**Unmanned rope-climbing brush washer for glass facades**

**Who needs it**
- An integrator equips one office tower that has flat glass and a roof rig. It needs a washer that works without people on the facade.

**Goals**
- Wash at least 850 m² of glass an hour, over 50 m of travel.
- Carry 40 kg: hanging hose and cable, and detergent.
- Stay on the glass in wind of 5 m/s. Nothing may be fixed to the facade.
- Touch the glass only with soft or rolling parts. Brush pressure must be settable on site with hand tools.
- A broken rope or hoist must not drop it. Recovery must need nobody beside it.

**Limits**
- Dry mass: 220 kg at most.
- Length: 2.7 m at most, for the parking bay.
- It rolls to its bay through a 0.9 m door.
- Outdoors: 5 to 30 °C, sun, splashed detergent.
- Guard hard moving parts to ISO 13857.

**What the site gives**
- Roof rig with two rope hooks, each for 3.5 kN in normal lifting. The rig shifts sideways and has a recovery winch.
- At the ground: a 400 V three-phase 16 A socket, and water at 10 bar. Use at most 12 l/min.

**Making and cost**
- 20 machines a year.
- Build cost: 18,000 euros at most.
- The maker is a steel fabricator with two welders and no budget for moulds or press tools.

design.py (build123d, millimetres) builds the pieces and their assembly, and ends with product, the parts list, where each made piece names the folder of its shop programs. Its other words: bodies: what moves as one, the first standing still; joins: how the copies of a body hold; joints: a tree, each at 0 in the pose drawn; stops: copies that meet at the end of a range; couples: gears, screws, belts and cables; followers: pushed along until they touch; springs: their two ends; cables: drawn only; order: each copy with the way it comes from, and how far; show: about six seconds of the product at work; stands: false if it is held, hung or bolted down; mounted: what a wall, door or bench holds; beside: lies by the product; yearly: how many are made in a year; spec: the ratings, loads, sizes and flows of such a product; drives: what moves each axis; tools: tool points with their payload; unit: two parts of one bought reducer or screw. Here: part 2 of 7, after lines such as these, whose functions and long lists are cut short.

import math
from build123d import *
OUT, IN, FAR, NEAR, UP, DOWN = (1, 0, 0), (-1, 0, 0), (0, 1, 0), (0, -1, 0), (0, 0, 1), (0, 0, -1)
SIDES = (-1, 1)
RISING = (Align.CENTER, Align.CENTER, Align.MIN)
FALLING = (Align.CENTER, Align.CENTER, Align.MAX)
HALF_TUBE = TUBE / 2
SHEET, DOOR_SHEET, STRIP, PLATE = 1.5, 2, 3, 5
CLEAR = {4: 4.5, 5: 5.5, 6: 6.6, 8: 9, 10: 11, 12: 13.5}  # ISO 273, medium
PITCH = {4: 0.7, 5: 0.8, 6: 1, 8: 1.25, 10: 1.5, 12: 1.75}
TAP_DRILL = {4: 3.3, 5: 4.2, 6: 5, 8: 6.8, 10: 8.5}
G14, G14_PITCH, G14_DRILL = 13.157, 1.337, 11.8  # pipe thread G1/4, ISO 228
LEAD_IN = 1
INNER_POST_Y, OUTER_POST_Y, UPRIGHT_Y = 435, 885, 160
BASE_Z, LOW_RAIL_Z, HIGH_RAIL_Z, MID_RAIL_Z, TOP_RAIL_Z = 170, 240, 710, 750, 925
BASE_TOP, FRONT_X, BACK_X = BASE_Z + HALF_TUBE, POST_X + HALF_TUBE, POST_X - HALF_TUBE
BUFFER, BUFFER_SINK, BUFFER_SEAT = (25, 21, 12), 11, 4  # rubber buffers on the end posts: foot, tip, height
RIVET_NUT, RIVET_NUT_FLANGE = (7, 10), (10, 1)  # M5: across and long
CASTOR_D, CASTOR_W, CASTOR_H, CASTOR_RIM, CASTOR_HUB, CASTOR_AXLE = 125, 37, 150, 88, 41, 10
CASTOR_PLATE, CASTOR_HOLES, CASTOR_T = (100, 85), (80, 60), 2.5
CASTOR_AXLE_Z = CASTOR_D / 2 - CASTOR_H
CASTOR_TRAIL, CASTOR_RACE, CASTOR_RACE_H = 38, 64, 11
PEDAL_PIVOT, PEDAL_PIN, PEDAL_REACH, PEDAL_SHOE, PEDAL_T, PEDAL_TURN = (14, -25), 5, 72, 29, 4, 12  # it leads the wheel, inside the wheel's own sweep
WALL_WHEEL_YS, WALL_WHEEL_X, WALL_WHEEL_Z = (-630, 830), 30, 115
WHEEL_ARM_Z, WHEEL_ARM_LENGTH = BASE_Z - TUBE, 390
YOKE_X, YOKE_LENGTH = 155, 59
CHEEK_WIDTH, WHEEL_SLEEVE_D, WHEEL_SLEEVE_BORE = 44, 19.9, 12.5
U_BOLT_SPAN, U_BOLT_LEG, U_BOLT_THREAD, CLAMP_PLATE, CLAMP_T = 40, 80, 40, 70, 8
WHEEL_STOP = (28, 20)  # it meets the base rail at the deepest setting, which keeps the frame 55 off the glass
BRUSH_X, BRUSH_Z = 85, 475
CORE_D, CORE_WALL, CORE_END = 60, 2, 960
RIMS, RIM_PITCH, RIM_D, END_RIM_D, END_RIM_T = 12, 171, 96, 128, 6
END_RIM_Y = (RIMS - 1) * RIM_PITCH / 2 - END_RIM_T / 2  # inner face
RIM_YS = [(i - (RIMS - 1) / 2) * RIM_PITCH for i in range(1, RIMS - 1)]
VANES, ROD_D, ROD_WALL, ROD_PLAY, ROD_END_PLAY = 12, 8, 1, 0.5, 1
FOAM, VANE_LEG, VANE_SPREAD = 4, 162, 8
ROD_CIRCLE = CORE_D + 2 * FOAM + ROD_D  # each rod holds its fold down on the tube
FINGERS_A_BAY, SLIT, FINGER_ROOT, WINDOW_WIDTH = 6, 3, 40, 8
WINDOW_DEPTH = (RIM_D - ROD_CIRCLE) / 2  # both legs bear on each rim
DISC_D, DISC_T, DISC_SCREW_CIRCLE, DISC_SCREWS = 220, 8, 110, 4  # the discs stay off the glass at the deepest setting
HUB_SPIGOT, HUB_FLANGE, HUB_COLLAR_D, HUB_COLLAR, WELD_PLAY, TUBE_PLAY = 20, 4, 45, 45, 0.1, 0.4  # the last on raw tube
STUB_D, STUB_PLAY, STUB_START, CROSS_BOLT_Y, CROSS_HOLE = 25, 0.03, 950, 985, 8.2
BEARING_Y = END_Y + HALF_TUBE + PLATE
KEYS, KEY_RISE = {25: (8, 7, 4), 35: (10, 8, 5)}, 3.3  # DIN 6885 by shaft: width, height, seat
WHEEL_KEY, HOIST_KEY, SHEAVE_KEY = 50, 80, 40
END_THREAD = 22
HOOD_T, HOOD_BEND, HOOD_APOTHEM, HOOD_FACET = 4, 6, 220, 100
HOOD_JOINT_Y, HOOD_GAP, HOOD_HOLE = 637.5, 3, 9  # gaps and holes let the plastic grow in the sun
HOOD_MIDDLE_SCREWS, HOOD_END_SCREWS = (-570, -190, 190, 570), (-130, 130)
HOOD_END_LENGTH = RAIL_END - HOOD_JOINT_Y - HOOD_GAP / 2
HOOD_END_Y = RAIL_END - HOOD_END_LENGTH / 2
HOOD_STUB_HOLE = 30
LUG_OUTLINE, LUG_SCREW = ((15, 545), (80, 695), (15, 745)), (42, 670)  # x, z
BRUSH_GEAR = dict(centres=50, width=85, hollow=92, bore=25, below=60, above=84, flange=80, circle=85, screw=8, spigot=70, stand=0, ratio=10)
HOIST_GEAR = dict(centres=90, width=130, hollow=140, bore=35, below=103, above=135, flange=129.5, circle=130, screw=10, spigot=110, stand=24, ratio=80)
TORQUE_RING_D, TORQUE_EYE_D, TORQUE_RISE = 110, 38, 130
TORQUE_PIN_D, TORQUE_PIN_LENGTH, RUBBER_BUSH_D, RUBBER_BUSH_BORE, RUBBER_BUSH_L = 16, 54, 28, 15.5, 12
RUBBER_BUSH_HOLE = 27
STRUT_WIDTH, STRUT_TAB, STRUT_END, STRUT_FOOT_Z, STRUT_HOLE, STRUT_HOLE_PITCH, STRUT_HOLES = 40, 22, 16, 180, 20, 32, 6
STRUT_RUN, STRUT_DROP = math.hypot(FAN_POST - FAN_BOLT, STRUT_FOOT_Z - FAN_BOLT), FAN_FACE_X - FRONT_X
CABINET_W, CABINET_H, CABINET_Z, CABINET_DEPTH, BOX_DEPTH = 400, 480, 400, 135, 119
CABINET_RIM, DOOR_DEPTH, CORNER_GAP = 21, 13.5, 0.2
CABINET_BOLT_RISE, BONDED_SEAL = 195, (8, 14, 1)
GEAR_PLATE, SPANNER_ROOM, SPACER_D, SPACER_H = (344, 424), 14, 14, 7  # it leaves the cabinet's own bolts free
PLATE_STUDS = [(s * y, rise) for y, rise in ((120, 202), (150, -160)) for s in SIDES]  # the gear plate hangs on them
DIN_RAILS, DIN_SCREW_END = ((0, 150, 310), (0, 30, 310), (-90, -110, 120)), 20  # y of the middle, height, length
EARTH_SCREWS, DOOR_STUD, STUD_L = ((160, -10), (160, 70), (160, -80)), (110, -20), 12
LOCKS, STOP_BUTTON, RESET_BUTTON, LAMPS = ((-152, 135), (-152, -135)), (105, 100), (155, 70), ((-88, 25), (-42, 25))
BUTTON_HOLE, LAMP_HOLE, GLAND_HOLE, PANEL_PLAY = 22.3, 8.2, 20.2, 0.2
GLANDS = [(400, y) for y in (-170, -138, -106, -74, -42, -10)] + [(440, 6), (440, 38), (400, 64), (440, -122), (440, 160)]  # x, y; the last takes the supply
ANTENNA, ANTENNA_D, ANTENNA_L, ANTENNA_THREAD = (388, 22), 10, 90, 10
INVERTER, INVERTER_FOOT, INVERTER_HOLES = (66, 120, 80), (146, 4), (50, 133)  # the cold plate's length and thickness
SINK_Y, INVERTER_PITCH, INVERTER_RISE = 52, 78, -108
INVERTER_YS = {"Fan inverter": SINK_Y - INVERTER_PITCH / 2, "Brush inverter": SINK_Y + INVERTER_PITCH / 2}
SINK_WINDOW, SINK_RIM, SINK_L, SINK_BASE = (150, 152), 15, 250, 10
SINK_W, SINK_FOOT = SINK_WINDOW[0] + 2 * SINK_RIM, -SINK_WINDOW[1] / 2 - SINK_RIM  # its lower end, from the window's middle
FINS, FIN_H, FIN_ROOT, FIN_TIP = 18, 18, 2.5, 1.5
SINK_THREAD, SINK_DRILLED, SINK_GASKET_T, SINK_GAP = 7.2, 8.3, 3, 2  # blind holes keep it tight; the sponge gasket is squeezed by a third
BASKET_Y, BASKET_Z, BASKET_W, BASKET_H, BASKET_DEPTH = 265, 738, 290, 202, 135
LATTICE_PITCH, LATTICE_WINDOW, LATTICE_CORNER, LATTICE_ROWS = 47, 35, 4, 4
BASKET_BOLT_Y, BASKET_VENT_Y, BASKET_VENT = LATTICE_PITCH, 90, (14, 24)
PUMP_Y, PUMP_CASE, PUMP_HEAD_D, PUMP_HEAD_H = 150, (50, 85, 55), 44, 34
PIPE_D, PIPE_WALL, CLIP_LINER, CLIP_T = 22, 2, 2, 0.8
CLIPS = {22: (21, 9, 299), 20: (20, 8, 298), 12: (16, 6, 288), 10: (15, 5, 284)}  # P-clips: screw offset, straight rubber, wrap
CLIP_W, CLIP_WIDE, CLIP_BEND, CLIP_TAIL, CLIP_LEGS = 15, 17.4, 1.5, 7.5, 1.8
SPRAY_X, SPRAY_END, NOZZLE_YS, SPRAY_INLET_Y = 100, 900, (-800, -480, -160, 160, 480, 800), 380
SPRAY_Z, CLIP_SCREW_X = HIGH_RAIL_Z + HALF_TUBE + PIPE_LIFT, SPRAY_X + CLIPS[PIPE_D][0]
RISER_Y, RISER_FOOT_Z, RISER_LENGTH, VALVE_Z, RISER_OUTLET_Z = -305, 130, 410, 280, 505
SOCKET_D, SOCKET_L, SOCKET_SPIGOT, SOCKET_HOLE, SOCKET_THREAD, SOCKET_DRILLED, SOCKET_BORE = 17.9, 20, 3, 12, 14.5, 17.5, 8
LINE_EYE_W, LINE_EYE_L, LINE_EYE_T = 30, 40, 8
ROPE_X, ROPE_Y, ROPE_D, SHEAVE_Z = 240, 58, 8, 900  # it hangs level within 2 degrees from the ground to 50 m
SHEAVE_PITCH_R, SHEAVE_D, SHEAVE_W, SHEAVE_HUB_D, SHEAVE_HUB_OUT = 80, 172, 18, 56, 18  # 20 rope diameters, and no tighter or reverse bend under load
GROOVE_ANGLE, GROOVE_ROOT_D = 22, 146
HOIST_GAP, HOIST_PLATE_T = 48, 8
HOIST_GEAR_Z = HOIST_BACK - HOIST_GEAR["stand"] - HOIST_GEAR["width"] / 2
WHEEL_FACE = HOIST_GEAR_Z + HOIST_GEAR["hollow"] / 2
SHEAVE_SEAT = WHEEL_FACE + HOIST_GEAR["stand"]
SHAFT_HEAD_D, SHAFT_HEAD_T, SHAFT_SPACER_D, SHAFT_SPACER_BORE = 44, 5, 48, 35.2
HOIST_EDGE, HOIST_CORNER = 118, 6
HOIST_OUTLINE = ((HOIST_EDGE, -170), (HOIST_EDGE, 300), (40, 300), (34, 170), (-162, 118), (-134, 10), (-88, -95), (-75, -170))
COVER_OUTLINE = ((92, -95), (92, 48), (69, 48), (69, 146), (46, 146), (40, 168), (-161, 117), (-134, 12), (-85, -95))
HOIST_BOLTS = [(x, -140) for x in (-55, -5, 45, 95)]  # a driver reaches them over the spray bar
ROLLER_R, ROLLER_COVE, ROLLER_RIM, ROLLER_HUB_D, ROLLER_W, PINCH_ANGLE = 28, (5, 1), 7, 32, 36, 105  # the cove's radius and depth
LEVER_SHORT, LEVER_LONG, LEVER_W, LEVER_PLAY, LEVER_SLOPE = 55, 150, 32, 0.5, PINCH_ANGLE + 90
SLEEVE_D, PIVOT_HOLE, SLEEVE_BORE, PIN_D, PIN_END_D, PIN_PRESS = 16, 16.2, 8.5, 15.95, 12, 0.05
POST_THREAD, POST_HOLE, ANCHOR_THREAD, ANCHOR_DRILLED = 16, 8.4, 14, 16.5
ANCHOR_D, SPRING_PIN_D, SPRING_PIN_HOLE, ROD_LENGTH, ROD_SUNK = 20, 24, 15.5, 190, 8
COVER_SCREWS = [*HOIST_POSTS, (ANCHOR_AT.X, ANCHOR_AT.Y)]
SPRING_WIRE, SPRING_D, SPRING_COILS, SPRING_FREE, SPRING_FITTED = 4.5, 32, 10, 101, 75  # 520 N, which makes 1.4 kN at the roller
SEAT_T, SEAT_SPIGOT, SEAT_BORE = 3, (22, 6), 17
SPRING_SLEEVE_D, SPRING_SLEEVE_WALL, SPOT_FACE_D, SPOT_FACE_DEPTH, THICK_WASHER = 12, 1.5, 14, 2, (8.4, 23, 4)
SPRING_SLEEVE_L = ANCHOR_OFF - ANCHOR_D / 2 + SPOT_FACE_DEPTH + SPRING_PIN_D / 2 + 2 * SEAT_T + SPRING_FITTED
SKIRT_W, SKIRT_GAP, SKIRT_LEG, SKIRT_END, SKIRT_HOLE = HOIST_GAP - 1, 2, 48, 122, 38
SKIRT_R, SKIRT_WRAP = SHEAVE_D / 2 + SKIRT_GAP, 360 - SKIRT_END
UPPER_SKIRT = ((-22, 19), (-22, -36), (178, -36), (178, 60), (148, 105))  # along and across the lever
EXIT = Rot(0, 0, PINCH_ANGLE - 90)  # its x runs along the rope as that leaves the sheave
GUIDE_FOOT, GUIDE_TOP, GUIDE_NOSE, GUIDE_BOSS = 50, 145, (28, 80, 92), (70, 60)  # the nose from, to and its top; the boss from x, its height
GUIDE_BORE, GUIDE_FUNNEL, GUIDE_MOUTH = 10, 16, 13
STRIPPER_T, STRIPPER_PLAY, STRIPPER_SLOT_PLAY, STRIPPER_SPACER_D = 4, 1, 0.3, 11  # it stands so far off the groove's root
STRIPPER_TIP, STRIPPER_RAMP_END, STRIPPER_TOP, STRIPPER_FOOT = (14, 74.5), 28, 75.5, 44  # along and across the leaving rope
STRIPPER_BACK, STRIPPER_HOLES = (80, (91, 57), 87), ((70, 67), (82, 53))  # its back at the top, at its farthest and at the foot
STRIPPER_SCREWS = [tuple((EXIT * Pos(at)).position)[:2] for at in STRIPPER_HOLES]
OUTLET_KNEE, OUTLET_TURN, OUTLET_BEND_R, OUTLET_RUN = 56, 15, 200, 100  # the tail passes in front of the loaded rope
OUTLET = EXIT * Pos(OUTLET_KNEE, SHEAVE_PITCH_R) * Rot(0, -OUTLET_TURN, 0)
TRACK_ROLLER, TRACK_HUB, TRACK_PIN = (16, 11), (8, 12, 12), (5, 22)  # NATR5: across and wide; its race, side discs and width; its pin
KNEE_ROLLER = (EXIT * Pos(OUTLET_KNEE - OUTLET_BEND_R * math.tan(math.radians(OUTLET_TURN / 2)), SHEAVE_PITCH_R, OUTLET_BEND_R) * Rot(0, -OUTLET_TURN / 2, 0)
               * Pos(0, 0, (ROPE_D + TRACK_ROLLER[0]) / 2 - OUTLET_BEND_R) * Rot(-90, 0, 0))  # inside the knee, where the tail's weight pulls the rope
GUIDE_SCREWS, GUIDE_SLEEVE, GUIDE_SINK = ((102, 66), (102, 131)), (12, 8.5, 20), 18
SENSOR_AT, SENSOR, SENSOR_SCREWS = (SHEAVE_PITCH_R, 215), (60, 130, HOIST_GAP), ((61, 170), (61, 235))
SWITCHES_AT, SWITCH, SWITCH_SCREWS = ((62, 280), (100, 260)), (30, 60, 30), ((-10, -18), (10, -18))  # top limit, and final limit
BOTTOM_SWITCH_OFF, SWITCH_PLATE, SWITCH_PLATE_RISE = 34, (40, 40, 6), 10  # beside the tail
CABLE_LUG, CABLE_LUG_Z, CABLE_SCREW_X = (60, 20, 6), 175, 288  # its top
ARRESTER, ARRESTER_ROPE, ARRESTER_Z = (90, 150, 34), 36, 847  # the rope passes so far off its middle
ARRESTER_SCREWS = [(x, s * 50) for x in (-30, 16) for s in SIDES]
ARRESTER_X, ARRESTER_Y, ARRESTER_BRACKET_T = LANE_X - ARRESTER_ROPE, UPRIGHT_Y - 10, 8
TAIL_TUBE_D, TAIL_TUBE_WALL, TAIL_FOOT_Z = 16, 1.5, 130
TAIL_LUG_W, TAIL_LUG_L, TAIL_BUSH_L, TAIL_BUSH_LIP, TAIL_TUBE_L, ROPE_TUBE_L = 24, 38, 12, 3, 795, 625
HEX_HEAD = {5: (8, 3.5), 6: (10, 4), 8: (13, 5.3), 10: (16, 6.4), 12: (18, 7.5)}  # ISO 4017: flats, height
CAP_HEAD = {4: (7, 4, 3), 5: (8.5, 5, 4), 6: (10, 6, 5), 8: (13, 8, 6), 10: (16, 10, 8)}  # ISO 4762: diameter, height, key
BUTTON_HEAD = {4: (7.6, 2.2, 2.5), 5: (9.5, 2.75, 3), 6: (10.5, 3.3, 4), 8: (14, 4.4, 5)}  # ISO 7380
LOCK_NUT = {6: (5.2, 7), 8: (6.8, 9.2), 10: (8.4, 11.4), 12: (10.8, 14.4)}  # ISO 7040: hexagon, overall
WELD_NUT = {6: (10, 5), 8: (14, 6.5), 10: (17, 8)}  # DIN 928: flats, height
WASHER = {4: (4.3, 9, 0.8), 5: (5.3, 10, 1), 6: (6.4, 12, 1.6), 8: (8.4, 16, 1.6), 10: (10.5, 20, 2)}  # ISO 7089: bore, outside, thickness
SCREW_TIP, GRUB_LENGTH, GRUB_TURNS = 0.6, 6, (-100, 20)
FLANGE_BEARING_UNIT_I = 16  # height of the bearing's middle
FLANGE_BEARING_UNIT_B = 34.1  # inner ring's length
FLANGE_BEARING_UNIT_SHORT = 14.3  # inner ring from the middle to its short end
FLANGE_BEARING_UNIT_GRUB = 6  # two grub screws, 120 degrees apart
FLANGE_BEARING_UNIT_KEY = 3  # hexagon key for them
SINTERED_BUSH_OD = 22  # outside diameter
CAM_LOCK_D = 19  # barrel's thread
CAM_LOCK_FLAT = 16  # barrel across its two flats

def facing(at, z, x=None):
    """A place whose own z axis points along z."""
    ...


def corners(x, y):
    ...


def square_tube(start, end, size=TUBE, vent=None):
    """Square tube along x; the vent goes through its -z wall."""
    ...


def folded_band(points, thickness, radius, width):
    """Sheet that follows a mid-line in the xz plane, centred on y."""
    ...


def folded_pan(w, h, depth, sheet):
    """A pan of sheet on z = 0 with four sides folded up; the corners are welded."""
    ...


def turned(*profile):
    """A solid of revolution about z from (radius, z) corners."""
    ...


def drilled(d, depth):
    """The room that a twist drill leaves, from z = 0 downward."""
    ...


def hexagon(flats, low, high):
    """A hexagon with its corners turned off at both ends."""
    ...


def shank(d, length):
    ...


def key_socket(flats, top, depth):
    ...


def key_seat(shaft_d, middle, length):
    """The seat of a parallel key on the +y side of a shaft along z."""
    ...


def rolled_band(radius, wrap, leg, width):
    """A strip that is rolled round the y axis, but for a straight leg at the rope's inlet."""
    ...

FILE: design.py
def make_cable_lug():  # tapped for a cable clip
    length, width, thickness = CABLE_LUG
    with BuildPart() as lug:
        with BuildSketch() as outline:
            with Locations((BACK_X - CABLE_SCREW_X, 0)):
                Rectangle(length, width, align=(Align.MAX, Align.CENTER))
            fillet(outline.vertices().group_by(Axis.X)[0], STRIP)
        extrude(amount=-thickness)
        Hole(6 / 2)
    return lug.part


def make_tail_lug():
    with BuildPart() as lug:
        with BuildSketch():
            SlotCenterPoint(((TAIL_LUG_L - TAIL_LUG_W / 2) / 2, 0), (0, 0), TAIL_LUG_W)
            Circle((TAIL_TUBE_D + TUBE_PLAY) / 2, mode=Mode.SUBTRACT)
        extrude(amount=STRIP)
    return lug.part


def make_arrester_bracket():  # stands on a cross tube, against the mid and top rails
    with BuildPart() as bracket:
        with BuildSketch() as outline:
            with Locations((BACK_X - ARRESTER_X, HIGH_RAIL_Z + HALF_TUBE - ARRESTER_Z)):
                Rectangle(ARRESTER[0], TOP_RAIL_Z - HIGH_RAIL_Z, align=(Align.MAX, Align.MIN))
            fillet(outline.vertices(), STRIP)
            with Locations(*ARRESTER_SCREWS):
                Circle(CLEAR[8] / 2, mode=Mode.SUBTRACT)
        extrude(amount=-ARRESTER_BRACKET_T)
    return bracket.part


def make_switch_plate():  # carries the bottom limit switch
    with BuildPart() as plate:
        with BuildSketch():
            with Locations((0, -SWITCH_PLATE_RISE)):
                RectangleRounded(*SWITCH_PLATE[:2], STRIP)
        extrude(amount=SWITCH_PLATE[2])
        with Locations(*SWITCH_SCREWS):
            Hole(4 / 2)
    return plate.part


def make_line_eye():
    with BuildPart() as eye:
        with BuildSketch() as outline:
            Rectangle(LINE_EYE_W, LINE_EYE_L, align=(Align.CENTER, Align.MIN))
            Circle(LINE_EYE_W / 2)
            fillet(outline.vertices().group_by(Axis.Y)[-1], 2)
        extrude(amount=-LINE_EYE_T)
        Hole(8 / 2)
    return eye.part


def make_torque_pin():
    with BuildPart() as pin:
        Cylinder(TORQUE_PIN_D / 2, TORQUE_PIN_LENGTH, align=RISING)
        chamfer(pin.edges().group_by(Axis.Z)[-1], 2 * LEAD_IN)
    return pin.part


# Forks of the wall wheels


def make_wheel_arm():
    with BuildPart() as arm:
        add(square_tube(0, WHEEL_ARM_LENGTH))
    return arm.part


def make_wheel_stop():
    with BuildPart() as stop:
        with BuildSketch():
            RectangleRounded(*WHEEL_STOP, 2, align=(Align.CENTER, Align.MIN))
        extrude(amount=PLATE)
    return stop.part


def make_wheel_yoke():
    with BuildPart() as yoke:
        add(square_tube(-YOKE_LENGTH / 2, YOKE_LENGTH / 2, vent=0))
    return yoke.part


def make_wheel_cheek():
    with BuildPart() as cheek:
        with BuildSketch():
            SlotCenterPoint(((YOKE_X - WALL_WHEEL_X) / 2, (WHEEL_ARM_Z - WALL_WHEEL_Z) / 2), (0, 0), CHEEK_WIDTH)
            Circle(WHEEL_SLEEVE_BORE / 2, mode=Mode.SUBTRACT)
        extrude(amount=PLATE)
    return cheek.part


def sleeve(d, bore, length, edge=LEAD_IN / 2):
    with BuildPart() as part:
        Cylinder(d / 2, length, align=RISING)
        chamfer(part.edges().filter_by(GeomType.CIRCLE), edge)
        Hole(bore / 2)
    return part.part


def make_wheel_sleeve():
    with BuildPart() as part:
        add(sleeve(WHEEL_SLEEVE_D, WHEEL_SLEEVE_BORE, YOKE_LENGTH))
    return part.part


def make_clamp_plate():
    with BuildPart() as plate:
        with BuildSketch():
            RectangleRounded(CLAMP_PLATE, CLAMP_PLATE, 8)
            with GridLocations(U_BOLT_SPAN, U_BOLT_SPAN, 2, 2):
                Circle(CLEAR[8] / 2, mode=Mode.SUBTRACT)
        extrude(amount=CLAMP_T)
    return plate.part


# Hood: ASA sheet, bent hot; its origin lies on the brush axis


def hood_profile(inset):
    """Corners of the hood's section, so far inside its outer face."""
    reach, facet = HOOD_APOTHEM - inset, HOOD_FACET - inset * math.tan(math.radians(22.5))
    upper = [(-BRUSH_X - HALF_TUBE, reach), (facet, reach), (reach, facet)]
    return upper + [(x, -z) for x, z in reversed(upper)]


def hood_length(length, screws, cross_tubes):
    with BuildPart() as hood:
        add(folded_band(hood_profile(HOOD_T / 2), HOOD_T, HOOD_BEND, length))
        with Locations(*[(-BRUSH_X, y, 0) for y in screws], *[(CLIP_SCREW_X - BRUSH_X, y, 0) for y in cross_tubes]):
            Hole(HOOD_HOLE / 2)
    return hood.part


def make_hood_middle():
    with BuildPart() as hood:
        add(hood_length(2 * HOOD_JOINT_Y - HOOD_GAP, HOOD_MIDDLE_SCREWS, (-INNER_POST_Y, INNER_POST_Y)))
    return hood.part


def make_hood_end():
    with BuildPart() as hood:
        add(hood_length(HOOD_END_LENGTH, HOOD_END_SCREWS, [OUTER_POST_Y - HOOD_END_Y]))
    return hood.part


def make_hood_end_plate():
    with BuildPart() as plate:
        with BuildSketch() as outline:
            Polygon(*reversed(hood_profile(HOOD_T)), align=None)
            fillet(outline.vertices().filter_by_position(Axis.X, 0, HOOD_APOTHEM), HOOD_BEND)
            Circle(HOOD_STUB_HOLE / 2, mode=Mode.SUBTRACT)
            with Locations((LUG_SCREW[0] - BRUSH_X, LUG_SCREW[1] - BRUSH_Z)):
                Circle(HOOD_HOLE / 2, mode=Mode.SUBTRACT)
        extrude(amount=HOOD_T)
    return plate.part


# Brush: foam vanes looped round rods on a TIG welded stainless roller


def make_brush_tube():
    with BuildPart() as tube:
        Cylinder(CORE_D / 2, 2 * CORE_END)
        Hole(CORE_D / 2 - CORE_WALL)
    return tube.part


def rim(d, thickness):
    with BuildPart() as part:
        with BuildSketch():
            Circle(d / 2)
            Circle((CORE_D + TUBE_PLAY) / 2, mode=Mode.SUBTRACT)
            with PolarLocations(ROD_CIRCLE / 2, VANES):
                Circle((ROD_D + ROD_PLAY) / 2, mode=Mode.SUBTRACT)
        extrude(amount=thickness)
    return part.part


def make_brush_rim():
    with BuildPart() as part:
        add(rim(RIM_D, STRIP))
    return part.part


def make_brush_end_rim():
    with BuildPart() as part:
        add(rim(END_RIM_D, END_RIM_T))
        with PolarLocations(DISC_SCREW_CIRCLE / 2, DISC_SCREWS, 45):
            Hole(6 / 2)
    return part.part


def make_brush_hub():
    spigot, bore = CORE_D / 2 - CORE_WALL - TUBE_PLAY / 2, STUB_D / 2
    with BuildPart() as hub:
        add(turned((bore, -HUB_SPIGOT), (spigot - LEAD_IN, -HUB_SPIGOT), (spigot, LEAD_IN - HUB_SPIGOT), (spigot, 0), (CORE_D / 2, 0),
                   (CORE_D / 2, HUB_FLANGE), (HUB_COLLAR_D / 2, HUB_FLANGE), (HUB_COLLAR_D / 2, HUB_COLLAR - LEAD_IN),
                   (HUB_COLLAR_D / 2 - LEAD_IN, HUB_COLLAR), (bore + LEAD_IN, HUB_COLLAR), (bore, HUB_COLLAR - LEAD_IN)))
        with Locations(Location((0, 0, CROSS_BOLT_Y - CORE_END), (90, 0, 0))):
            Hole(CROSS_HOLE / 2)
    return hub.part


def make_brush_rod():
    """Stainless tube, so that it grows with the roller."""
    with BuildPart() as rod:
        Cylinder(ROD_D / 2, 2 * (END_RIM_Y + END_RIM_T) - ROD_END_PLAY)
        Hole(ROD_D / 2 - ROD_WALL)
    return rod.part


def vane_notch(start, end, width):
    """A cut through both legs of a vane, square to each."""
    upper = [Vector(along, across).rotate(Axis.Z, VANE_SPREAD) for along, across in ((start, 1), (start, ROD_D + FOAM), (end, ROD_D + FOAM), (end, 1))]
    with BuildPart() as notch:
        with BuildSketch(Plane.XZ):
            Polygon(*[(at.X, abs(at.Y)) for at in upper], *[(at.X, -abs(at.Y)) for at in reversed(upper)], align=None)
        extrude(amount=width / 2, both=True)
    return notch.part


def make_brush_vane():
    """Folded round a rod on the y axis; both legs point to +x and are slit into fingers."""
    loop, length = (ROD_D + FOAM) / 2, 2 * END_RIM_Y - ROD_PLAY
    finger = RIM_PITCH / FINGERS_A_BAY
    with BuildPart() as vane:
        with BuildLine(Plane.XZ) as path:
            fold = CenterArc((0, 0), loop, 90 + VANE_SPREAD, 180 - 2 * VANE_SPREAD)
            Line(fold @ 0 - (fold % 0) * VANE_LEG, fold @ 0)
            Line(fold @ 1, fold @ 1 + (fold % 1) * VANE_LEG)
        wire = path.wire()
        with BuildSketch(Plane(origin=wire @ 0, x_dir=FAR, z_dir=wire % 0)):
            Rectangle(length, FOAM)
        sweep(path=wire)
        with GridLocations(0, finger, 1, (RIMS - 1) * FINGERS_A_BAY - 1):
            add(vane_notch(FINGER_ROOT, VANE_LEG + FOAM, SLIT), mode=Mode.SUBTRACT)
        with Locations(*[(0, y) for y in RIM_YS]):  # the rims pass through the fold
            add(vane_notch(-WINDOW_DEPTH, WINDOW_DEPTH, WINDOW_WIDTH), mode=Mode.SUBTRACT)
    return vane.part


def make_brush_disc():
    with BuildPart() as disc:
        with BuildSketch():
            Circle(DISC_D / 2)
            Circle(CORE_D / 2 + 1, mode=Mode.SUBTRACT)
            with PolarLocations(DISC_SCREW_CIRCLE / 2, DISC_SCREWS, 45):
                Circle(CLEAR[6] / 2, mode=Mode.SUBTRACT)
        extrude(amount=DISC_T)
    return disc.part


BEARING_END_Y = BEARING_Y + FLANGE_BEARING_UNIT_I - FLANGE_BEARING_UNIT_SHORT + FLANGE_BEARING_UNIT_B
BRUSH_GEAR_Y = BEARING_END_Y + BRUSH_GEAR["hollow"] / 2
IDLE_STUB = round(BEARING_END_Y) + 2 - STUB_START
DRIVE_STUB = BEARING_END_Y + BRUSH_GEAR["hollow"] - STUB_START


def stub(length):
    with BuildPart() as shaft:
        Cylinder((STUB_D - STUB_PLAY) / 2, length, align=RISING)
        chamfer(shaft.edges().filter_by(GeomType.CIRCLE), LEAD_IN)
        with Locations(Location((0, 0, CROSS_BOLT_Y - STUB_START), (90, 0, 0))):
            Hole(CROSS_HOLE / 2)
    return shaft.part


def tapped_end(thread):
    """The room of a tapped hole in a shaft's end, from z = 0 downward."""
    with BuildPart() as hole:
        add(drilled(TAP_DRILL[thread], END_THREAD + 4 * PITCH[thread]))
        Cylinder(thread / 2, END_THREAD, align=FALLING)
    return hole.part


def make_idle_stub():
    with BuildPart() as shaft:
        add(stub(IDLE_STUB))
        with Locations((0, 0, IDLE_STUB)):  # for a puller
            add(tapped_end(8), mode=Mode.SUBTRACT)
    return shaft.part


def make_drive_stub():
    with BuildPart() as shaft:
        add(stub(DRIVE_STUB))
        with Locations((0, 0, DRIVE_STUB)):
            add(tapped_end(8), mode=Mode.SUBTRACT)
        add(key_seat(STUB_D, BRUSH_GEAR_Y - STUB_START, WHEEL_KEY), mode=Mode.SUBTRACT)
    return shaft.part


def make_torque_arm():
    eye = Vector(TORQUE_RISE, -BRUSH_X)
    with BuildPart() as arm:
        with BuildSketch():
            Circle(TORQUE_RING_D / 2)
            SlotCenterPoint(eye / 2, eye, TORQUE_EYE_D)
            Circle((BRUSH_GEAR["spigot"] + ROD_PLAY) / 2, mode=Mode.SUBTRACT)
            with PolarLocations(BRUSH_GEAR["circle"] / 2, 4, 45):
                Circle(CLEAR[8] / 2, mode=Mode.SUBTRACT)
            with Locations(eye):
                Circle(RUBBER_BUSH_HOLE / 2, mode=Mode.SUBTRACT)
        extrude(amount=PLATE)
    return arm.part


# Fan struts: from the motor's face back to the posts


def make_fan_strut():
    mid = STRIP / 2
    top, foot = Vector(STRUT_TAB, 0, mid), Vector(STRUT_RUN - STRUT_TAB, 0, mid - STRUT_DROP)
    with BuildPart() as strut:
        add(folded_band([(-STRUT_END, mid), (top.X, top.Z), (foot.X, foot.Z), (STRUT_RUN + STRUT_END, foot.Z)], STRIP, STRIP, STRUT_WIDTH))
        ends = strut.edges().filter_by(Axis.Z).group_by(Axis.X)
        fillet(ends[0] + ends[-1], 8)
        Hole(CLEAR[6] / 2)
        with Locations((STRUT_RUN, 0, foot.Z)):
            Hole(CLEAR[8] / 2)
        with BuildSketch(Plane((top + foot) / 2, x_dir=foot - top, z_dir=(foot - top).cross(Vector(FAR)))):
            with GridLocations(STRUT_HOLE_PITCH, 0, STRUT_HOLES, 1):
                Circle(STRUT_HOLE / 2)
        extrude(amount=STRIP, both=True, mode=Mode.SUBTRACT)
    return strut.part


# Cabinet: its own x runs along the wall, y up, z outward

CABINET_BOLTS = corners(2 * UPRIGHT_Y, 2 * CABINET_BOLT_RISE)
DIN_SCREWS = [(y + s * (length / 2 - DIN_SCREW_END), rise) for y, rise, length in DIN_RAILS for s in SIDES]
SINK_ROWS = [(SINK_WINDOW[1] + SINK_RIM) / 2 * s for s in SIDES]
SINK_SCREWS = [*[(s * (SINK_W - SINK_RIM) / 2, rise) for s in SIDES for rise in (*SINK_ROWS, 0, SINK_FOOT + SINK_L - SINK_RIM / 2)], *[(0, rise) for rise in SINK_ROWS]]
INVERTER_SCREWS = [(y - SINK_Y + across, rise) for y in INVERTER_YS.values() for across, rise in corners(*INVERTER_HOLES)]


def sink_openings():
    with BuildSketch() as openings:
        RectangleRounded(*SINK_WINDOW, 3)
        with Locations(*SINK_SCREWS):
            Circle(CLEAR[4] / 2)
    return openings.sketch


def make_cabinet_box():  # the corner seams are welded tight and dressed; their beads are not drawn
    with BuildPart() as box:
        add(folded_pan(CABINET_W, CABINET_H, BOX_DEPTH, SHEET))
        with Locations(*CABINET_BOLTS):
            Hole(CLEAR[8] / 2)
        with BuildSketch(Pos(SINK_Y, INVERTER_RISE)):
            add(sink_openings())
        extrude(amount=SHEET, mode=Mode.SUBTRACT)
        with Locations(*[Location((y, -CABINET_H / 2, x - FRONT_X), (90, 0, 0)) for x, y in GLANDS]):  # M20 glands
            Cylinder(GLAND_HOLE / 2, 4 * SHEET, mode=Mode.SUBTRACT)
        with Locations(Location((ANTENNA[1], -CABINET_H / 2, ANTENNA[0] - FRONT_X), (90, 0, 0))):
            Cylinder((ANTENNA_THREAD + PANEL_PLAY) / 2, 4 * SHEET, mode=Mode.SUBTRACT)
    return box.part


def make_cabinet_frame():
    with BuildPart() as frame:
        with BuildSketch():
            RectangleRounded(CABINET_W, CABINET_H, SHEET)
            RectangleRounded(CABINET_W - 2 * CABINET_RIM, CABINET_H - 2 * CABINET_RIM, 5, mode=Mode.SUBTRACT)
        extrude(amount=SHEET)
    return frame.part


def make_cabinet_door():
    with BuildPart() as door:
        add(folded_pan(CABINET_W, CABINET_H, DOOR_DEPTH, DOOR_SHEET), rotation=(0, 180, 0))
        with BuildSketch():
            with Locations(*LOCKS):
                Circle((CAM_LOCK_D + PANEL_PLAY) / 2)
                with GridLocations(0, CAM_LOCK_FLAT + PANEL_PLAY + CAM_LOCK_D, 1, 2):  # two flats keep the barrel from turning
                    Rectangle(CAM_LOCK_D, CAM_LOCK_D, mode=Mode.SUBTRACT)
            with Locations(STOP_BUTTON, RESET_BUTTON):  # IEC 60947-5-1, size D22, with its notch
                Circle(BUTTON_HOLE / 2)
                Rectangle(3.2, 24.1 - BUTTON_HOLE / 2, align=(Align.CENTER, Align.MIN))
            with Locations(*LAMPS):
                Circle(LAMP_HOLE / 2)
        extrude(amount=-DOOR_SHEET, mode=Mode.SUBTRACT)
    return door.part


def make_gear_plate():
    with BuildPart() as plate:
        with BuildSketch() as outline:
            Rectangle(*GEAR_PLATE)
            with Locations(*[(s * GEAR_PLATE[0] / 2, GEAR_PLATE[1] / 2) for s in SIDES]):  # a socket reaches the upper bolts through its corners
                Rectangle(GEAR_PLATE[0] - 2 * (UPRIGHT_Y - SPANNER_ROOM), GEAR_PLATE[1] - 2 * (CABINET_BOLT_RISE - SPANNER_ROOM), mode=Mode.SUBTRACT)
            with Locations((0, SPANNER_ROOM - CABINET_BOLT_RISE)):  # and the lower ones under its edge
                Rectangle(*GEAR_PLATE, align=(Align.CENTER, Align.MAX), mode=Mode.SUBTRACT)
            with Locations((SINK_Y, INVERTER_RISE)):
                Rectangle(SINK_WINDOW[0] + PLATE, SINK_WINDOW[1] + PLATE, mode=Mode.SUBTRACT)
            fillet(outline.vertices(), PLATE)
            with Locations(*PLATE_STUDS):
                Circle(CLEAR[6] / 2 + 0.2, mode=Mode.SUBTRACT)
        extrude(amount=PLATE)
        with Locations(*DIN_SCREWS):
            Hole(4 / 2)
        with Locations(*EARTH_SCREWS):
            Hole(5 / 2)
    return plate.part


def make_plate_spacer():
    with BuildPart() as spacer:
        add(sleeve(SPACER_D, CLEAR[6], SPACER_H))
    return spacer.part


def sink_profile():
    """Across the fins; the flat face lies on z = 0."""
    pitch = (SINK_W - FIN_ROOT) / (FINS - 1)
    fins = [(i * pitch - (SINK_W - FIN_ROOT) / 2 + side * width / 2, -SINK_BASE - height)
            for i in range(FINS) for side, width, height in ((-1, FIN_ROOT, 0), (-1, FIN_TIP, FIN_H), (1, FIN_TIP, FIN_H), (1, FIN_ROOT, 0))]
    return [(-SINK_W / 2, 0), *fins, (SINK_W / 2, 0)]


def make_heat_sink():  # a length of comb profile; its origin lies in the middle of the window
    with BuildPart() as sink:
        with BuildSketch(Plane.XZ.offset(-SINK_FOOT)):
            Polygon(*sink_profile(), align=None)
        extrude(amount=SINK_L, dir=FAR)
        with Locations(*SINK_SCREWS, *INVERTER_SCREWS):
            add(drilled(TAP_DRILL[4], SINK_DRILLED), mode=Mode.SUBTRACT)
            Cylinder(4 / 2, SINK_THREAD, align=FALLING, mode=Mode.SUBTRACT)
    return sink.part


def make_sink_gasket():  # closed-cell EPDM sponge, soft enough for the thin back wall
    with BuildPart() as gasket:
        with BuildSketch():
            with Locations((0, SINK_FOOT)):
                Rectangle(SINK_W, SINK_L, align=(Align.CENTER, Align.MIN))
            add(sink_openings(), mode=Mode.SUBTRACT)
        extrude(amount=SINK_GASKET_T)
    return gasket.part


# Baskets: their origin is the middle of the lower back edge


def lattice(columns, rows):
    with BuildSketch() as windows:
        with GridLocations(LATTICE_PITCH, LATTICE_PITCH, columns, rows):
            RectangleRounded(LATTICE_WINDOW, LATTICE_WINDOW, LATTICE_CORNER)
    return windows.sketch


def make_basket_back():
    mid = SHEET / 2
    with BuildPart() as back:
        add(folded_band([(BASKET_DEPTH - SHEET, mid), (mid, mid), (mid, BASKET_H)], SHEET, SHEET, BASKET_W - 2 * SHEET))
        fillet(back.edges().filter_by(Axis.Z).group_by(Axis.X)[-1], 2)
        extrude(Plane((0, 0, BASKET_H / 2), x_dir=FAR, z_dir=OUT) * lattice(6, LATTICE_ROWS), amount=SHEET, mode=Mode.SUBTRACT)
        extrude(Pos(BASKET_DEPTH / 2, 0) * lattice(2, 6), amount=SHEET, mode=Mode.SUBTRACT)
        with Locations(*[Location((0, s * BASKET_BOLT_Y, z - BASKET_Z), (0, 90, 0)) for s in SIDES for z in (MID_RAIL_Z, TOP_RAIL_Z)]):
            Hole(CLEAR[6] / 2)
    return back.part


def make_basket_front():
    front, side = BASKET_DEPTH - SHEET / 2, (BASKET_W - SHEET) / 2
    face = Plane((BASKET_DEPTH - SHEET, 0, BASKET_H / 2), x_dir=FAR, z_dir=OUT)
    with BuildPart() as basket:
        with Locations(Location((0, 0, BASKET_H / 2), (90, 0, 0))):
            add(folded_band([(0, -side), (front, -side), (front, side), (0, side)], SHEET, SHEET, BASKET_H))
        extrude(face * Pos(-1.5 * LATTICE_PITCH, 0) * lattice(3, LATTICE_ROWS), amount=SHEET, mode=Mode.SUBTRACT)  # the far half stays solid
        extrude(Plane((BASKET_DEPTH / 2, 0, BASKET_H / 2), x_dir=OUT, z_dir=NEAR) * lattice(2, LATTICE_ROWS), amount=BASKET_W, both=True, mode=Mode.SUBTRACT)
        with BuildSketch(face):
            with Locations((BASKET_VENT_Y, 14), (BASKET_VENT_Y, -42)):
                SlotOverall(BASKET_VENT[1], BASKET_VENT[0], rotation=90)
            with Locations(*[(s * (BASKET_Y - PUMP_Y), -row * LATTICE_PITCH) for s in SIDES for row in (0, 1)]):  # a pump fits at either end
                Circle(CLEAR[4] / 2)
        extrude(amount=SHEET, mode=Mode.SUBTRACT)
    return basket.part


def make_basket_divider():
    with BuildPart() as divider:
        with BuildSketch():
            RectangleRounded(BASKET_DEPTH - 2 * SHEET, BASKET_H - SHEET, 3)
            add(lattice(2, LATTICE_ROWS), mode=Mode.SUBTRACT)
        extrude(amount=SHEET)
    return divider.part


# Water pipes: stainless tube with TIG welded sockets


def pipe(start, end, ports):
    """Tube along z; ports are (z, angle from +x)."""
    with BuildPart() as tube:
        with Locations((0, 0, start)):
            Cylinder(PIPE_D / 2, end - start, align=RISING)
        Hole(PIPE_D / 2 - PIPE_WALL)
        with Locations(*[Pos(0, 0, z) * Rot(0, 0, angle) * Rot(0, 90, 0) for z, angle in ports]):
            Cylinder(SOCKET_HOLE / 2, PIPE_D, align=RISING, mode=Mode.SUBTRACT)
    return tube.part


SPRAY_PORTS = [(y, 0) for y in NOZZLE_YS] + [(SPRAY_INLET_Y, 90)]
RISER_PORTS = [(VALVE_Z - RISER_FOOT_Z, 90), (RISER_OUTLET_Z - RISER_FOOT_Z, 0)]


def make_spray_bar():
    with BuildPart() as bar:
        add(pipe(-SPRAY_END, SPRAY_END, SPRAY_PORTS))
    return bar.part


def make_riser():
    with BuildPart() as riser:
        add(pipe(0, RISER_LENGTH, RISER_PORTS))
    return riser.part


def make_pipe_socket():
    """G1/4; it sits in a side hole by its spigot, or in the tube's end by its body."""
    spigot, body = (SOCKET_HOLE - WELD_PLAY) / 2, SOCKET_D / 2
    with BuildPart() as socket:
        add(turned((0, -SOCKET_SPIGOT), (spigot, -SOCKET_SPIGOT), (spigot, 0), (body - LEAD_IN / 2, 0), (body, LEAD_IN / 2), (body, SOCKET_L), (0, SOCKET_L)))
        with Locations((0, 0, SOCKET_L)):
            add(drilled(G14_DRILL, SOCKET_DRILLED), mode=Mode.SUBTRACT)
            Cylinder(G14 / 2, SOCKET_THREAD, align=FALLING, mode=Mode.SUBTRACT)
        Hole(SOCKET_BORE / 2)
    return socket.part

# Traction hoist


def make_hoist_plate():
    with BuildPart() as plate:
        with BuildSketch() as outline:
            Polygon(*HOIST_OUTLINE, align=None)
            fillet(outline.vertices(), HOIST_CORNER)
            Circle((HOIST_GEAR["spigot"] + ROD_PLAY) / 2, mode=Mode.SUBTRACT)
            with Locations(*gear_bolts(HOIST_GEAR), *HOIST_BOLTS):
                Circle(CLEAR[10] / 2, mode=Mode.SUBTRACT)
        extrude(amount=HOIST_PLATE_T)
        with Locations(*COVER_SCREWS):
            Hole(POST_HOLE / 2)
        with Locations(*GUIDE_SCREWS, *SENSOR_SCREWS):
            Hole(8 / 2)
        with Locations(*STRIPPER_SCREWS):
            Hole(6 / 2)
        with Locations(*SWITCHES_AT):
            with Locations(*SWITCH_SCREWS):
                Hole(4 / 2)
    return plate.part


def make_hoist_cover():
    """Flat, and it carries nothing: four screws free it on the machine."""
    with BuildPart() as cover:
        with BuildSketch() as outline:
            Polygon(*COVER_OUTLINE, align=None)
            fillet(outline.vertices(), STRIP)
            with Locations(*COVER_SCREWS):
                Circle(CLEAR[8] / 2, mode=Mode.SUBTRACT)
        extrude(amount=STRIP)
    return cover.part


def make_upper_skirt():
    """Welded to the plate round the lever, it keeps fingers out of the nip."""
    with BuildPart() as band:
        add(folded_band(UPPER_SKIRT, SHEET, 2 * SHEET, SKIRT_W))
        with Locations((LEVER_LONG, 0, UPPER_SKIRT[1][1])):  # the spring passes through
            Cylinder(SKIRT_HOLE / 2, 2 * SHEET, mode=Mode.SUBTRACT)
    return band.part


def make_lower_skirt():
    """Welded to the plate a quarter of the rope's diameter off the sheave's rim, all along the wrap."""
    with BuildPart() as band:
        add(rolled_band(SKIRT_R, SKIRT_WRAP, SKIRT_LEG, SKIRT_W))
    return band.part


def groove_half_width(r):
    """The V wedges the rope with its middle on the pitch circle."""
    half = math.radians(GROOVE_ANGLE / 2)
    return (r - SHEAVE_PITCH_R + ROPE_D / 2 / math.sin(half)) * math.tan(half)


def make_sheave():
    bore, hub, rim_r, root, side = HOIST_GEAR["bore"] / 2, SHEAVE_HUB_D / 2, SHEAVE_D / 2, GROOVE_ROOT_D / 2, SHEAVE_W / 2
    with BuildPart() as sheave:
        add(turned((bore + LEAD_IN, SHEAVE_SEAT), (hub, SHEAVE_SEAT), (hub, -side), (rim_r, -side),
                   (rim_r, -groove_half_width(rim_r)), (root, -groove_half_width(root)), (root, groove_half_width(root)), (rim_r, groove_half_width(rim_r)),
                   (rim_r, side), (hub, side), (hub, SHEAVE_HUB_OUT), (bore + LEAD_IN, SHEAVE_HUB_OUT), (bore, SHEAVE_HUB_OUT - LEAD_IN), (bore, SHEAVE_SEAT + LEAD_IN)))
        Box(bore + KEY_RISE, KEYS[HOIST_GEAR["bore"]][0], 2 * HOIST_GAP, align=(Align.MIN, Align.CENTER, Align.CENTER), mode=Mode.SUBTRACT)
    return sheave.part


SHAFT_END = WHEEL_FACE - HOIST_GEAR["hollow"]
SHAFT_KEYS = ((HOIST_GEAR_Z, HOIST_KEY), ((SHEAVE_SEAT + SHEAVE_HUB_OUT) / 2 - 1, SHEAVE_KEY))  # middle, length


def make_hoist_shaft():
    r, head, top = (HOIST_GEAR["bore"] - STUB_PLAY) / 2, SHAFT_HEAD_D / 2, SHEAVE_HUB_OUT + SHAFT_HEAD_T
    with BuildPart() as shaft:
        add(turned((0, SHAFT_END), (r - LEAD_IN, SHAFT_END), (r, SHAFT_END + LEAD_IN), (r, SHEAVE_HUB_OUT), (head, SHEAVE_HUB_OUT), (head, top - LEAD_IN), (head - LEAD_IN, top), (0, top)))
        with Locations(Location((0, 0, SHAFT_END), (180, 0, 0))):
            add(tapped_end(10), mode=Mode.SUBTRACT)
        for middle, length in SHAFT_KEYS:
            add(key_seat(HOIST_GEAR["bore"], middle, length), mode=Mode.SUBTRACT)
    return shaft.part


def make_shaft_spacer():
    with BuildPart() as spacer:
        add(sleeve(SHAFT_SPACER_D, SHAFT_SPACER_BORE, SHEAVE_SEAT - WHEEL_FACE))
    return spacer.part


def make_pinch_roller():
    """Its narrow rim enters the V, and bears on the rope with a cove."""
    (cove, depth), bore, hub, side, half = ROLLER_COVE, SINTERED_BUSH_OD / 2, ROLLER_HUB_D / 2, ROLLER_W / 2, ROLLER_RIM / 2
    lower = [(bore, LEAD_IN - side), (bore + LEAD_IN, -side), (hub, -side), (hub, -half), (ROLLER_R + depth, -half)]
    with BuildPart() as roller:
        add(turned(*lower, *[(r, -z) for r, z in reversed(lower)]))
        Torus(ROLLER_R + cove, cove, mode=Mode.SUBTRACT)
    return roller.part


def make_lever_cheek():
    with BuildPart() as cheek:
        with BuildSketch():
            SlotCenterPoint((LEVER_LONG / 2, 0), (0, 0), LEVER_W)
        extrude(amount=PLATE)
        Hole(PIVOT_HOLE / 2)
        with Locations((LEVER_SHORT, 0), (LEVER_LONG, 0)):
            Hole(PIN_END_D / 2)
    return cheek.part


LEVER_INSIDE = HOIST_GAP / 2 - LEVER_PLAY - PLATE


def pin_blank(d):
    end, tip = (PIN_END_D + PIN_PRESS) / 2, LEVER_INSIDE + PLATE
    half = [(0, -tip), (end - LEAD_IN / 2, -tip), (end, LEAD_IN / 2 - tip), (end, -LEVER_INSIDE), (d / 2, -LEVER_INSIDE)]
    return turned(*half, *[(r, -z) for r, z in reversed(half)])


def make_lever_pin():
    with BuildPart() as pin:
        add(pin_blank(PIN_D))
    return pin.part


def make_spring_pin():
    """The spring's rod and sleeve pass through it with room to swing."""
    with BuildPart() as pin:
        add(pin_blank(SPRING_PIN_D))
        with Locations(Rot(90, 0, 0)):
            Hole(SPRING_PIN_HOLE / 2)
    return pin.part


def make_hoist_post():
    """Screwed to the plate from behind, so that lever and spring stay in place when the cover is off."""
    with BuildPart() as post:
        add(sleeve(SLEEVE_D, TAP_DRILL[8], HOIST_GAP))
        with Locations((0, 0, 0), (0, 0, HOIST_GAP - POST_THREAD)):
            Cylinder(8 / 2, POST_THREAD, align=RISING, mode=Mode.SUBTRACT)
    return post.part


def make_spring_anchor():
    """A stouter post, tapped across for the spring's rod and spot-faced for its sleeve. Its end holes are blind, so that the rod's thread is whole."""
    with BuildPart() as anchor:
        Cylinder(ANCHOR_D / 2, HOIST_GAP, align=RISING)
        chamfer(anchor.edges().filter_by(GeomType.CIRCLE), LEAD_IN / 2)
        with Locations(Pos(0, 0, HOIST_GAP), Rot(180, 0, 0)):
            add(drilled(TAP_DRILL[8], ANCHOR_DRILLED), mode=Mode.SUBTRACT)
            Cylinder(8 / 2, ANCHOR_THREAD, align=FALLING, mode=Mode.SUBTRACT)
        with Locations(Location((0, 0, HOIST_GAP / 2), (90, 0, 0))):
            Hole(8 / 2)
        with Locations(facing((0, SPOT_FACE_DEPTH - ANCHOR_D / 2, HOIST_GAP / 2), NEAR)):
            Cylinder(SPOT_FACE_D / 2, ANCHOR_D, align=RISING, mode=Mode.SUBTRACT)
    return anchor.part


def make_spring_sleeve():
    """It stands on the anchor, round the rod; the nut's washer comes down hard on it."""
    with BuildPart() as tube:
        Cylinder(SPRING_SLEEVE_D / 2, SPRING_SLEEVE_L, align=FALLING)
        Hole(SPRING_SLEEVE_D / 2 - SPRING_SLEEVE_WALL)
    return tube.part


def make_pinch_spring():
    with BuildPart() as spring:
        Cylinder(SPRING_D / 2, SPRING_FITTED, align=RISING)
        Hole(SPRING_D / 2 - SPRING_WIRE)
    return spring.part


def make_spring_seat():
    spigot, top = SEAT_SPIGOT[0] / 2, SEAT_T + SEAT_SPIGOT[1]
    with BuildPart() as seat:
        add(turned((0, 0), (SPRING_D / 2, 0), (SPRING_D / 2, SEAT_T), (spigot, SEAT_T), (spigot, top - LEAD_IN), (spigot - LEAD_IN, top), (0, top)))
        Hole(SEAT_BORE / 2)
    return seat.part


def outlet_path():
    """The rope's way from the pinch out through the guide."""
    with BuildLine() as path:
        FilletPolyline((EXIT * Pos(0, SHEAVE_PITCH_R)).position, OUTLET.position, (OUTLET * Pos(OUTLET_RUN, 0)).position, radius=OUTLET_BEND_R)
    return path.wire()


def stripper_outline(stock=0):
    """Its x runs along the leaving rope; stock stays on the top edge for grinding."""
    (tip_x, tip_y), (shoulder, back, heel), top = STRIPPER_TIP, STRIPPER_BACK, STRIPPER_TOP + stock
    with BuildSketch() as outline:
        Polygon((tip_x, STRIPPER_FOOT), (heel, STRIPPER_FOOT), back, (shoulder, top), (STRIPPER_RAMP_END, top), (tip_x, tip_y), align=None)
    return outline.sketch


def stripper_blank(stock):
    with BuildPart() as blade:
        with BuildSketch() as outline:
            add(stripper_outline(stock))
            Circle(GROOVE_ROOT_D / 2 + STRIPPER_PLAY, mode=Mode.SUBTRACT)
            fillet(outline.vertices().group_by(Axis.Y)[0], STRIP)
            fillet(outline.vertices().group_by(Axis.X)[0], 0.6)
        extrude(amount=STRIPPER_T)
        with Locations(*STRIPPER_HOLES):
            Hole(CLEAR[6] / 2)
    return blade.part


def make_stripper():
    """A hardened blade that lifts the tail out of the groove; two screws hold it to the plate, over steel spacers."""
    with BuildPart() as blade:
        add(stripper_blank(0))
    return blade.part


def make_stripper_spacer():
    with BuildPart() as spacer:
        add(sleeve(STRIPPER_SPACER_D, CLEAR[6], (HOIST_GAP - STRIPPER_T) / 2))
    return spacer.part


def make_rope_guide():
    """It only leads the rope's tip in and out at reeving: the running rope passes it with room, and bears on the stripper and the knee's roller."""
    start, end, top = GUIDE_NOSE
    nose, heel = [(EXIT * Pos(along, top)).position for along in (start, end)]
    chin, outlet = (EXIT * Pos(start, SHEAVE_PITCH_R - ROPE_D)).position, outlet_path()
    with BuildPart() as guide:
        with BuildSketch(Plane.XY.offset(-HOIST_GAP / 2)):
            Polygon((HOIST_EDGE, GUIDE_FOOT), (HOIST_EDGE, GUIDE_TOP), (heel.X, GUIDE_TOP), (heel.X, heel.Y), (nose.X, nose.Y), (chin.X, chin.Y), (chin.X, GUIDE_FOOT), align=None)
        extrude(amount=SKIRT_W)
        with Locations((HOIST_EDGE, GUIDE_FOOT, -HOIST_GAP / 2)):
            Box(HOIST_EDGE - GUIDE_BOSS[0], GUIDE_TOP - GUIDE_FOOT, GUIDE_BOSS[1], align=(Align.MAX, Align.MIN, Align.MIN))
        Cylinder(SKIRT_R, 2 * HOIST_GAP, mode=Mode.SUBTRACT)
        with BuildSketch(Plane(EXIT)):  # the stripper's slot
            add(stripper_outline())
            offset(amount=STRIPPER_SLOT_PLAY, kind=Kind.INTERSECTION)
        extrude(amount=STRIPPER_T / 2 + STRIPPER_SLOT_PLAY, both=True, mode=Mode.SUBTRACT)
        with Locations(*STRIPPER_SCREWS):
            Hole(STRIPPER_SPACER_D / 2 + STRIPPER_SLOT_PLAY)
        with Locations(KNEE_ROLLER):  # the roller's pocket, open toward the cover
            Cylinder(TRACK_ROLLER[0] / 2 + LEAD_IN, TRACK_HUB[2] + ROD_PLAY, mode=Mode.SUBTRACT)
            Box(TRACK_ROLLER[0] + 2 * LEAD_IN, HOIST_GAP, TRACK_HUB[2] + ROD_PLAY, align=(Align.CENTER, Align.MAX, Align.CENTER), mode=Mode.SUBTRACT)
            Cylinder(TRACK_PIN[0] / 2, 2 * TRACK_PIN[1], mode=Mode.SUBTRACT)
        with BuildSketch(Plane(origin=outlet @ 0, z_dir=outlet % 0)):
            Circle(GUIDE_BORE / 2)
        sweep(path=outlet, mode=Mode.SUBTRACT)
        with Locations(EXIT * Pos(start, SHEAVE_PITCH_R) * Rot(0, 90, 0)):
            Cone(GUIDE_MOUTH / 2, GUIDE_BORE / 2 - LEAD_IN, GUIDE_BORE, align=RISING, mode=Mode.SUBTRACT)
        with Locations(Location((SHEAVE_PITCH_R, GUIDE_TOP, 0), (-90, 0, 0))):
            CounterSinkHole(GUIDE_BORE / 2, GUIDE_FUNNEL / 2, counter_sink_angle=90)
        with Locations(*[(x, y, GUIDE_BOSS[1] - HOIST_GAP / 2) for x, y in GUIDE_SCREWS]):  # the screws clamp it through steel sleeves
            CounterBoreHole((GUIDE_SLEEVE[0] + ROD_PLAY) / 2, GUIDE_SINK / 2, GUIDE_BOSS[1] - GUIDE_SLEEVE[2])
    return guide.part


# Standard parts


def make_hex_bolt(d, length):
    flats, height = HEX_HEAD[d]
    with BuildPart() as bolt:
        add(hexagon(flats, 0, height))
        add(shank(d, length))
    return bolt.part


def make_cap_screw(d, length):
    across, height, key = CAP_HEAD[d]
    with BuildPart() as screw:
        Cylinder(across / 2, height, align=RISING)
        chamfer(screw.edges().group_by(Axis.Z)[-1], 0.08 * d)
        add(key_socket(key, height, 0.55 * height), mode=Mode.SUBTRACT)
        add(shank(d, length))
    return screw.part


def make_button_screw(d, length):
    across, height, key = BUTTON_HEAD[d]
    with BuildPart() as screw:
        add(turned((0, 0), (across / 2, 0), (across / 2, 0.15 * height), (0.45 * across, 0.4 * height), (0.62 * key, height), (0, height)))
        add(key_socket(key, height, 0.6 * height), mode=Mode.SUBTRACT)
        add(shank(d, length))
    return screw.part


def make_grub_screw():
    with BuildPart() as screw:
        add(shank(FLANGE_BEARING_UNIT_GRUB, GRUB_LENGTH))
        add(key_socket(FLANGE_BEARING_UNIT_KEY, 0, 2.3), mode=Mode.SUBTRACT)
    return screw.part


def make_lock_nut(d):
    flats, (body, overall) = HEX_HEAD[d][0], LOCK_NUT[d]
    with BuildPart() as nut:
        add(hexagon(flats, 0, body))
        with Locations((0, 0, body)):
            Cone(0.47 * flats, 0.4 * flats, overall - body, align=RISING)
        Hole(d / 2)
    return nut.part


def make_nut(d, flats, height):
    with BuildPart() as nut:
        add(hexagon(flats, 0, height))
        Hole(d / 2)
    return nut.part


def make_washer(bore, outside, thickness):
    with BuildPart() as washer:
        Cylinder(outside / 2, thickness, align=RISING)
        Hole(bore / 2)
    return washer.part


def make_weld_nut(d):
    flats, height = WELD_NUT[d]
    with BuildPart() as nut:
        Box(flats, flats, height, align=RISING)
        chamfer(nut.edges().filter_by(Axis.Z), 0.1 * flats)
        Hole(d / 2)
    return nut.part


def make_threaded_rod(d, length):
    with BuildPart() as rod:
        Cylinder(d / 2, length, align=FALLING)
        chamfer(rod.edges().filter_by(GeomType.CIRCLE), SCREW_TIP)
    return rod.part


def make_buffer():  # its moulded-in steel washer is not drawn
    foot, tip, height = BUFFER
    with BuildPart() as buffer:
        Cone(foot / 2, tip / 2, height, align=RISING)
        fillet(buffer.edges().group_by(Axis.Z)[-1], 2)
        with Locations((0, 0, height)):
            CounterBoreHole(WASHER[5][0] / 2, BUFFER_SINK / 2, height - BUFFER_SEAT)
        Cylinder(BUFFER_SINK / 2, RIVET_NUT_FLANGE[1], align=RISING, mode=Mode.SUBTRACT)
    return buffer.part


def make_rivet_nut():  # the fold that setting raises behind the wall is not drawn
    with BuildPart() as nut:
        Cylinder(RIVET_NUT[0] / 2, RIVET_NUT[1], align=FALLING)
        Cylinder(RIVET_NUT_FLANGE[0] / 2, RIVET_NUT_FLANGE[1], align=RISING)
        Hole(5 / 2)
    return nut.part


def make_parallel_key(gear, length):
    width, height, _ = KEYS[gear["bore"]]
    with BuildPart() as key:
        with BuildSketch():
            SlotOverall(length, width)
        extrude(amount=height)
        chamfer(key.faces().sort_by(Axis.Z)[0].edges() + key.faces().sort_by(Axis.Z)[-1].edges(), 0.3)
    return key.part


def make_u_bolt():
    """The inside of its bow lies on z = 0."""
    half, r = U_BOLT_SPAN / 2, 8 / 2
    with BuildPart() as bolt:
        with BuildLine(Plane.XZ) as path:
            FilletPolyline((-half, -U_BOLT_LEG), (-half, r), (half, r), (half, -U_BOLT_LEG), radius=2 * r)
        with BuildSketch(Plane.XY.offset(-U_BOLT_LEG)):
            with Locations((-half, 0)):
                Circle(r)
        sweep(path=path.wire())
    return bolt.part


def make_clip_band(d):
    offset = CLIPS[d][0]
    r, b, end = d / 2 + CLIP_LINER + CLIP_T / 2, CLIP_BEND + CLIP_T / 2, offset + CLIP_TAIL
    loop_z, leg_z = r + CLIP_T / 2, CLIP_LEGS - CLIP_T / 2
    fall = math.degrees(math.asin((loop_z - leg_z - b) / (r + b)))
    bend_x = (r + b) * math.cos(math.radians(fall))
    with BuildPart() as band:
        with BuildLine(Plane.XZ) as path:
            Line((end, CLIP_T / 2), (0, CLIP_T / 2))
            CenterArc((0, loop_z), r, -90, -270 - fall)
            CenterArc((bend_x, leg_z + b), b, 180 - fall, 90 + fall)
            Line((bend_x, leg_z), (end, leg_z))
        with BuildSketch(Plane(origin=(end, 0, CLIP_T / 2), x_dir=FAR, z_dir=IN)):
            Rectangle(CLIP_W, CLIP_T)
        sweep(path=path.line)
        with Locations((offset, 0)):
            Cylinder(WASHER[6][0] / 2, 10, mode=Mode.SUBTRACT)
        fillet(band.edges().filter_by(Axis.Z).group_by(Axis.X)[-1], 0.4 * CLIP_W)
    return band.part


def make_clip_liner(d):
    _, straight, wrap = CLIPS[d]
    with BuildPart() as liner:
        with BuildSketch(Plane.YZ) as channel:  # a channel that grips the band's edges
            with Locations((0, (CLIP_T + CLIP_LINER - 0.8) / 2)):
                Rectangle(CLIP_WIDE, CLIP_T + CLIP_LINER + 0.8)
            with Locations((0, CLIP_T / 2)):
                Rectangle(CLIP_W + 0.1, CLIP_T + 0.1, mode=Mode.SUBTRACT)
            with Locations((0, -0.5)):
                Rectangle(CLIP_W - 4, 1.2, mode=Mode.SUBTRACT)
        extrude(amount=straight)
        revolve(channel.sketch, axis=Axis((0, 0, d / 2 + CLIP_LINER + CLIP_T), FAR), revolution_arc=wrap)
        split(bisect_by=Plane.XY)
    return liner.part


# Castors: the plate's top lies on z = 0, the wheel rolls along x

PEDAL_AXIS = Location((PEDAL_PIVOT[0], 0, PEDAL_PIVOT[1]), (90, 0, 0))


def castor_plate():
    with BuildPart() as plate:
        with BuildSketch():
            RectangleRounded(*CASTOR_PLATE, 8)
            with GridLocations(*CASTOR_HOLES, 2, 2):
                Circle(CLEAR[8] / 2, mode=Mode.SUBTRACT)
        extrude(amount=-CASTOR_T)
    return plate.part


def castor_legs(top, width, trail):
    """Two pressed legs, each with a rib down its middle, and the axle bolt between them."""
    outside = CASTOR_HUB / 2 + CASTOR_T
    with BuildPart() as legs:
        for side in SIDES:
            for span, proud in ((width, 0), (34, CASTOR_T)):
                with BuildSketch(Plane.XZ.offset(side * CASTOR_HUB / 2)):
                    with Locations((0, top - CASTOR_T / 2)):
                        Rectangle(span, CASTOR_T)
                    with Locations((-trail, CASTOR_AXLE_Z)):
                        Circle(17 - proud)
                    make_hull()
                extrude(amount=side * (CASTOR_T + proud))
            with Locations(facing((-trail, side * (outside + CASTOR_T), CASTOR_AXLE_Z), (0, side, 0))):
                add(hexagon(HEX_HEAD[CASTOR_AXLE][0], 0, HEX_HEAD[CASTOR_AXLE][1]))
        with Locations(Location((-trail, 0, CASTOR_AXLE_Z), (90, 0, 0))):
            Cylinder(CASTOR_AXLE / 2, 2 * outside)
    return legs.part


def make_fixed_castor_bracket():
    with BuildPart() as bracket:
        add(castor_plate())
        add(castor_legs(0, CASTOR_PLATE[0] - 6, 0))
    return bracket.part


def make_swivel_castor_plate():
    under = CASTOR_RACE_H + 2 * CASTOR_T
    with BuildPart() as plate:
        add(castor_plate())
        add(turned((0, -under - 3), (9, -under - 3), (9, -under - 0.2), (6, -under - 0.2), (6, -7.5), (0.46 * CASTOR_RACE, -7.5), (0.36 * CASTOR_RACE, -CASTOR_T), (0, -CASTOR_T)))
    return plate.part


def make_swivel_castor_fork():
    top = -CASTOR_RACE_H - CASTOR_T
    with BuildPart() as fork:
        add(turned((6.1, top - CASTOR_T), (CASTOR_RACE / 2, top - CASTOR_T), (CASTOR_RACE / 2, top), (0.46 * CASTOR_RACE, -7.6), (6.1, -7.6)))
        add(castor_legs(top, CASTOR_RACE - 8, CASTOR_TRAIL))
        with Locations(PEDAL_AXIS):
            Cylinder(PEDAL_PIN / 2, CASTOR_HUB + CASTOR_T)
    return fork.part


def make_castor_pedal():
    """Trodden down, its shoe bears on the tyre; the catch and the swivel lock are not drawn"""
    with BuildPart() as pedal:
        with BuildSketch(Plane(PEDAL_AXIS)):
            Circle(PEDAL_PIN)
            Rectangle(PEDAL_REACH, PEDAL_T, align=(Align.MIN, Align.CENTER))
            Polygon((0, 0), (PEDAL_T + 3, -PEDAL_SHOE), (2 * PEDAL_T + 3, -PEDAL_SHOE), (PEDAL_T, 0), align=None)
            Circle(PEDAL_PIN / 2 + 0.1, mode=Mode.SUBTRACT)
        extrude(amount=(CASTOR_HUB - ROD_PLAY) / 2, both=True)
        fillet(pedal.edges().filter_by(Axis.Z).group_by(Axis.X)[-1], 8)
    return pedal.part
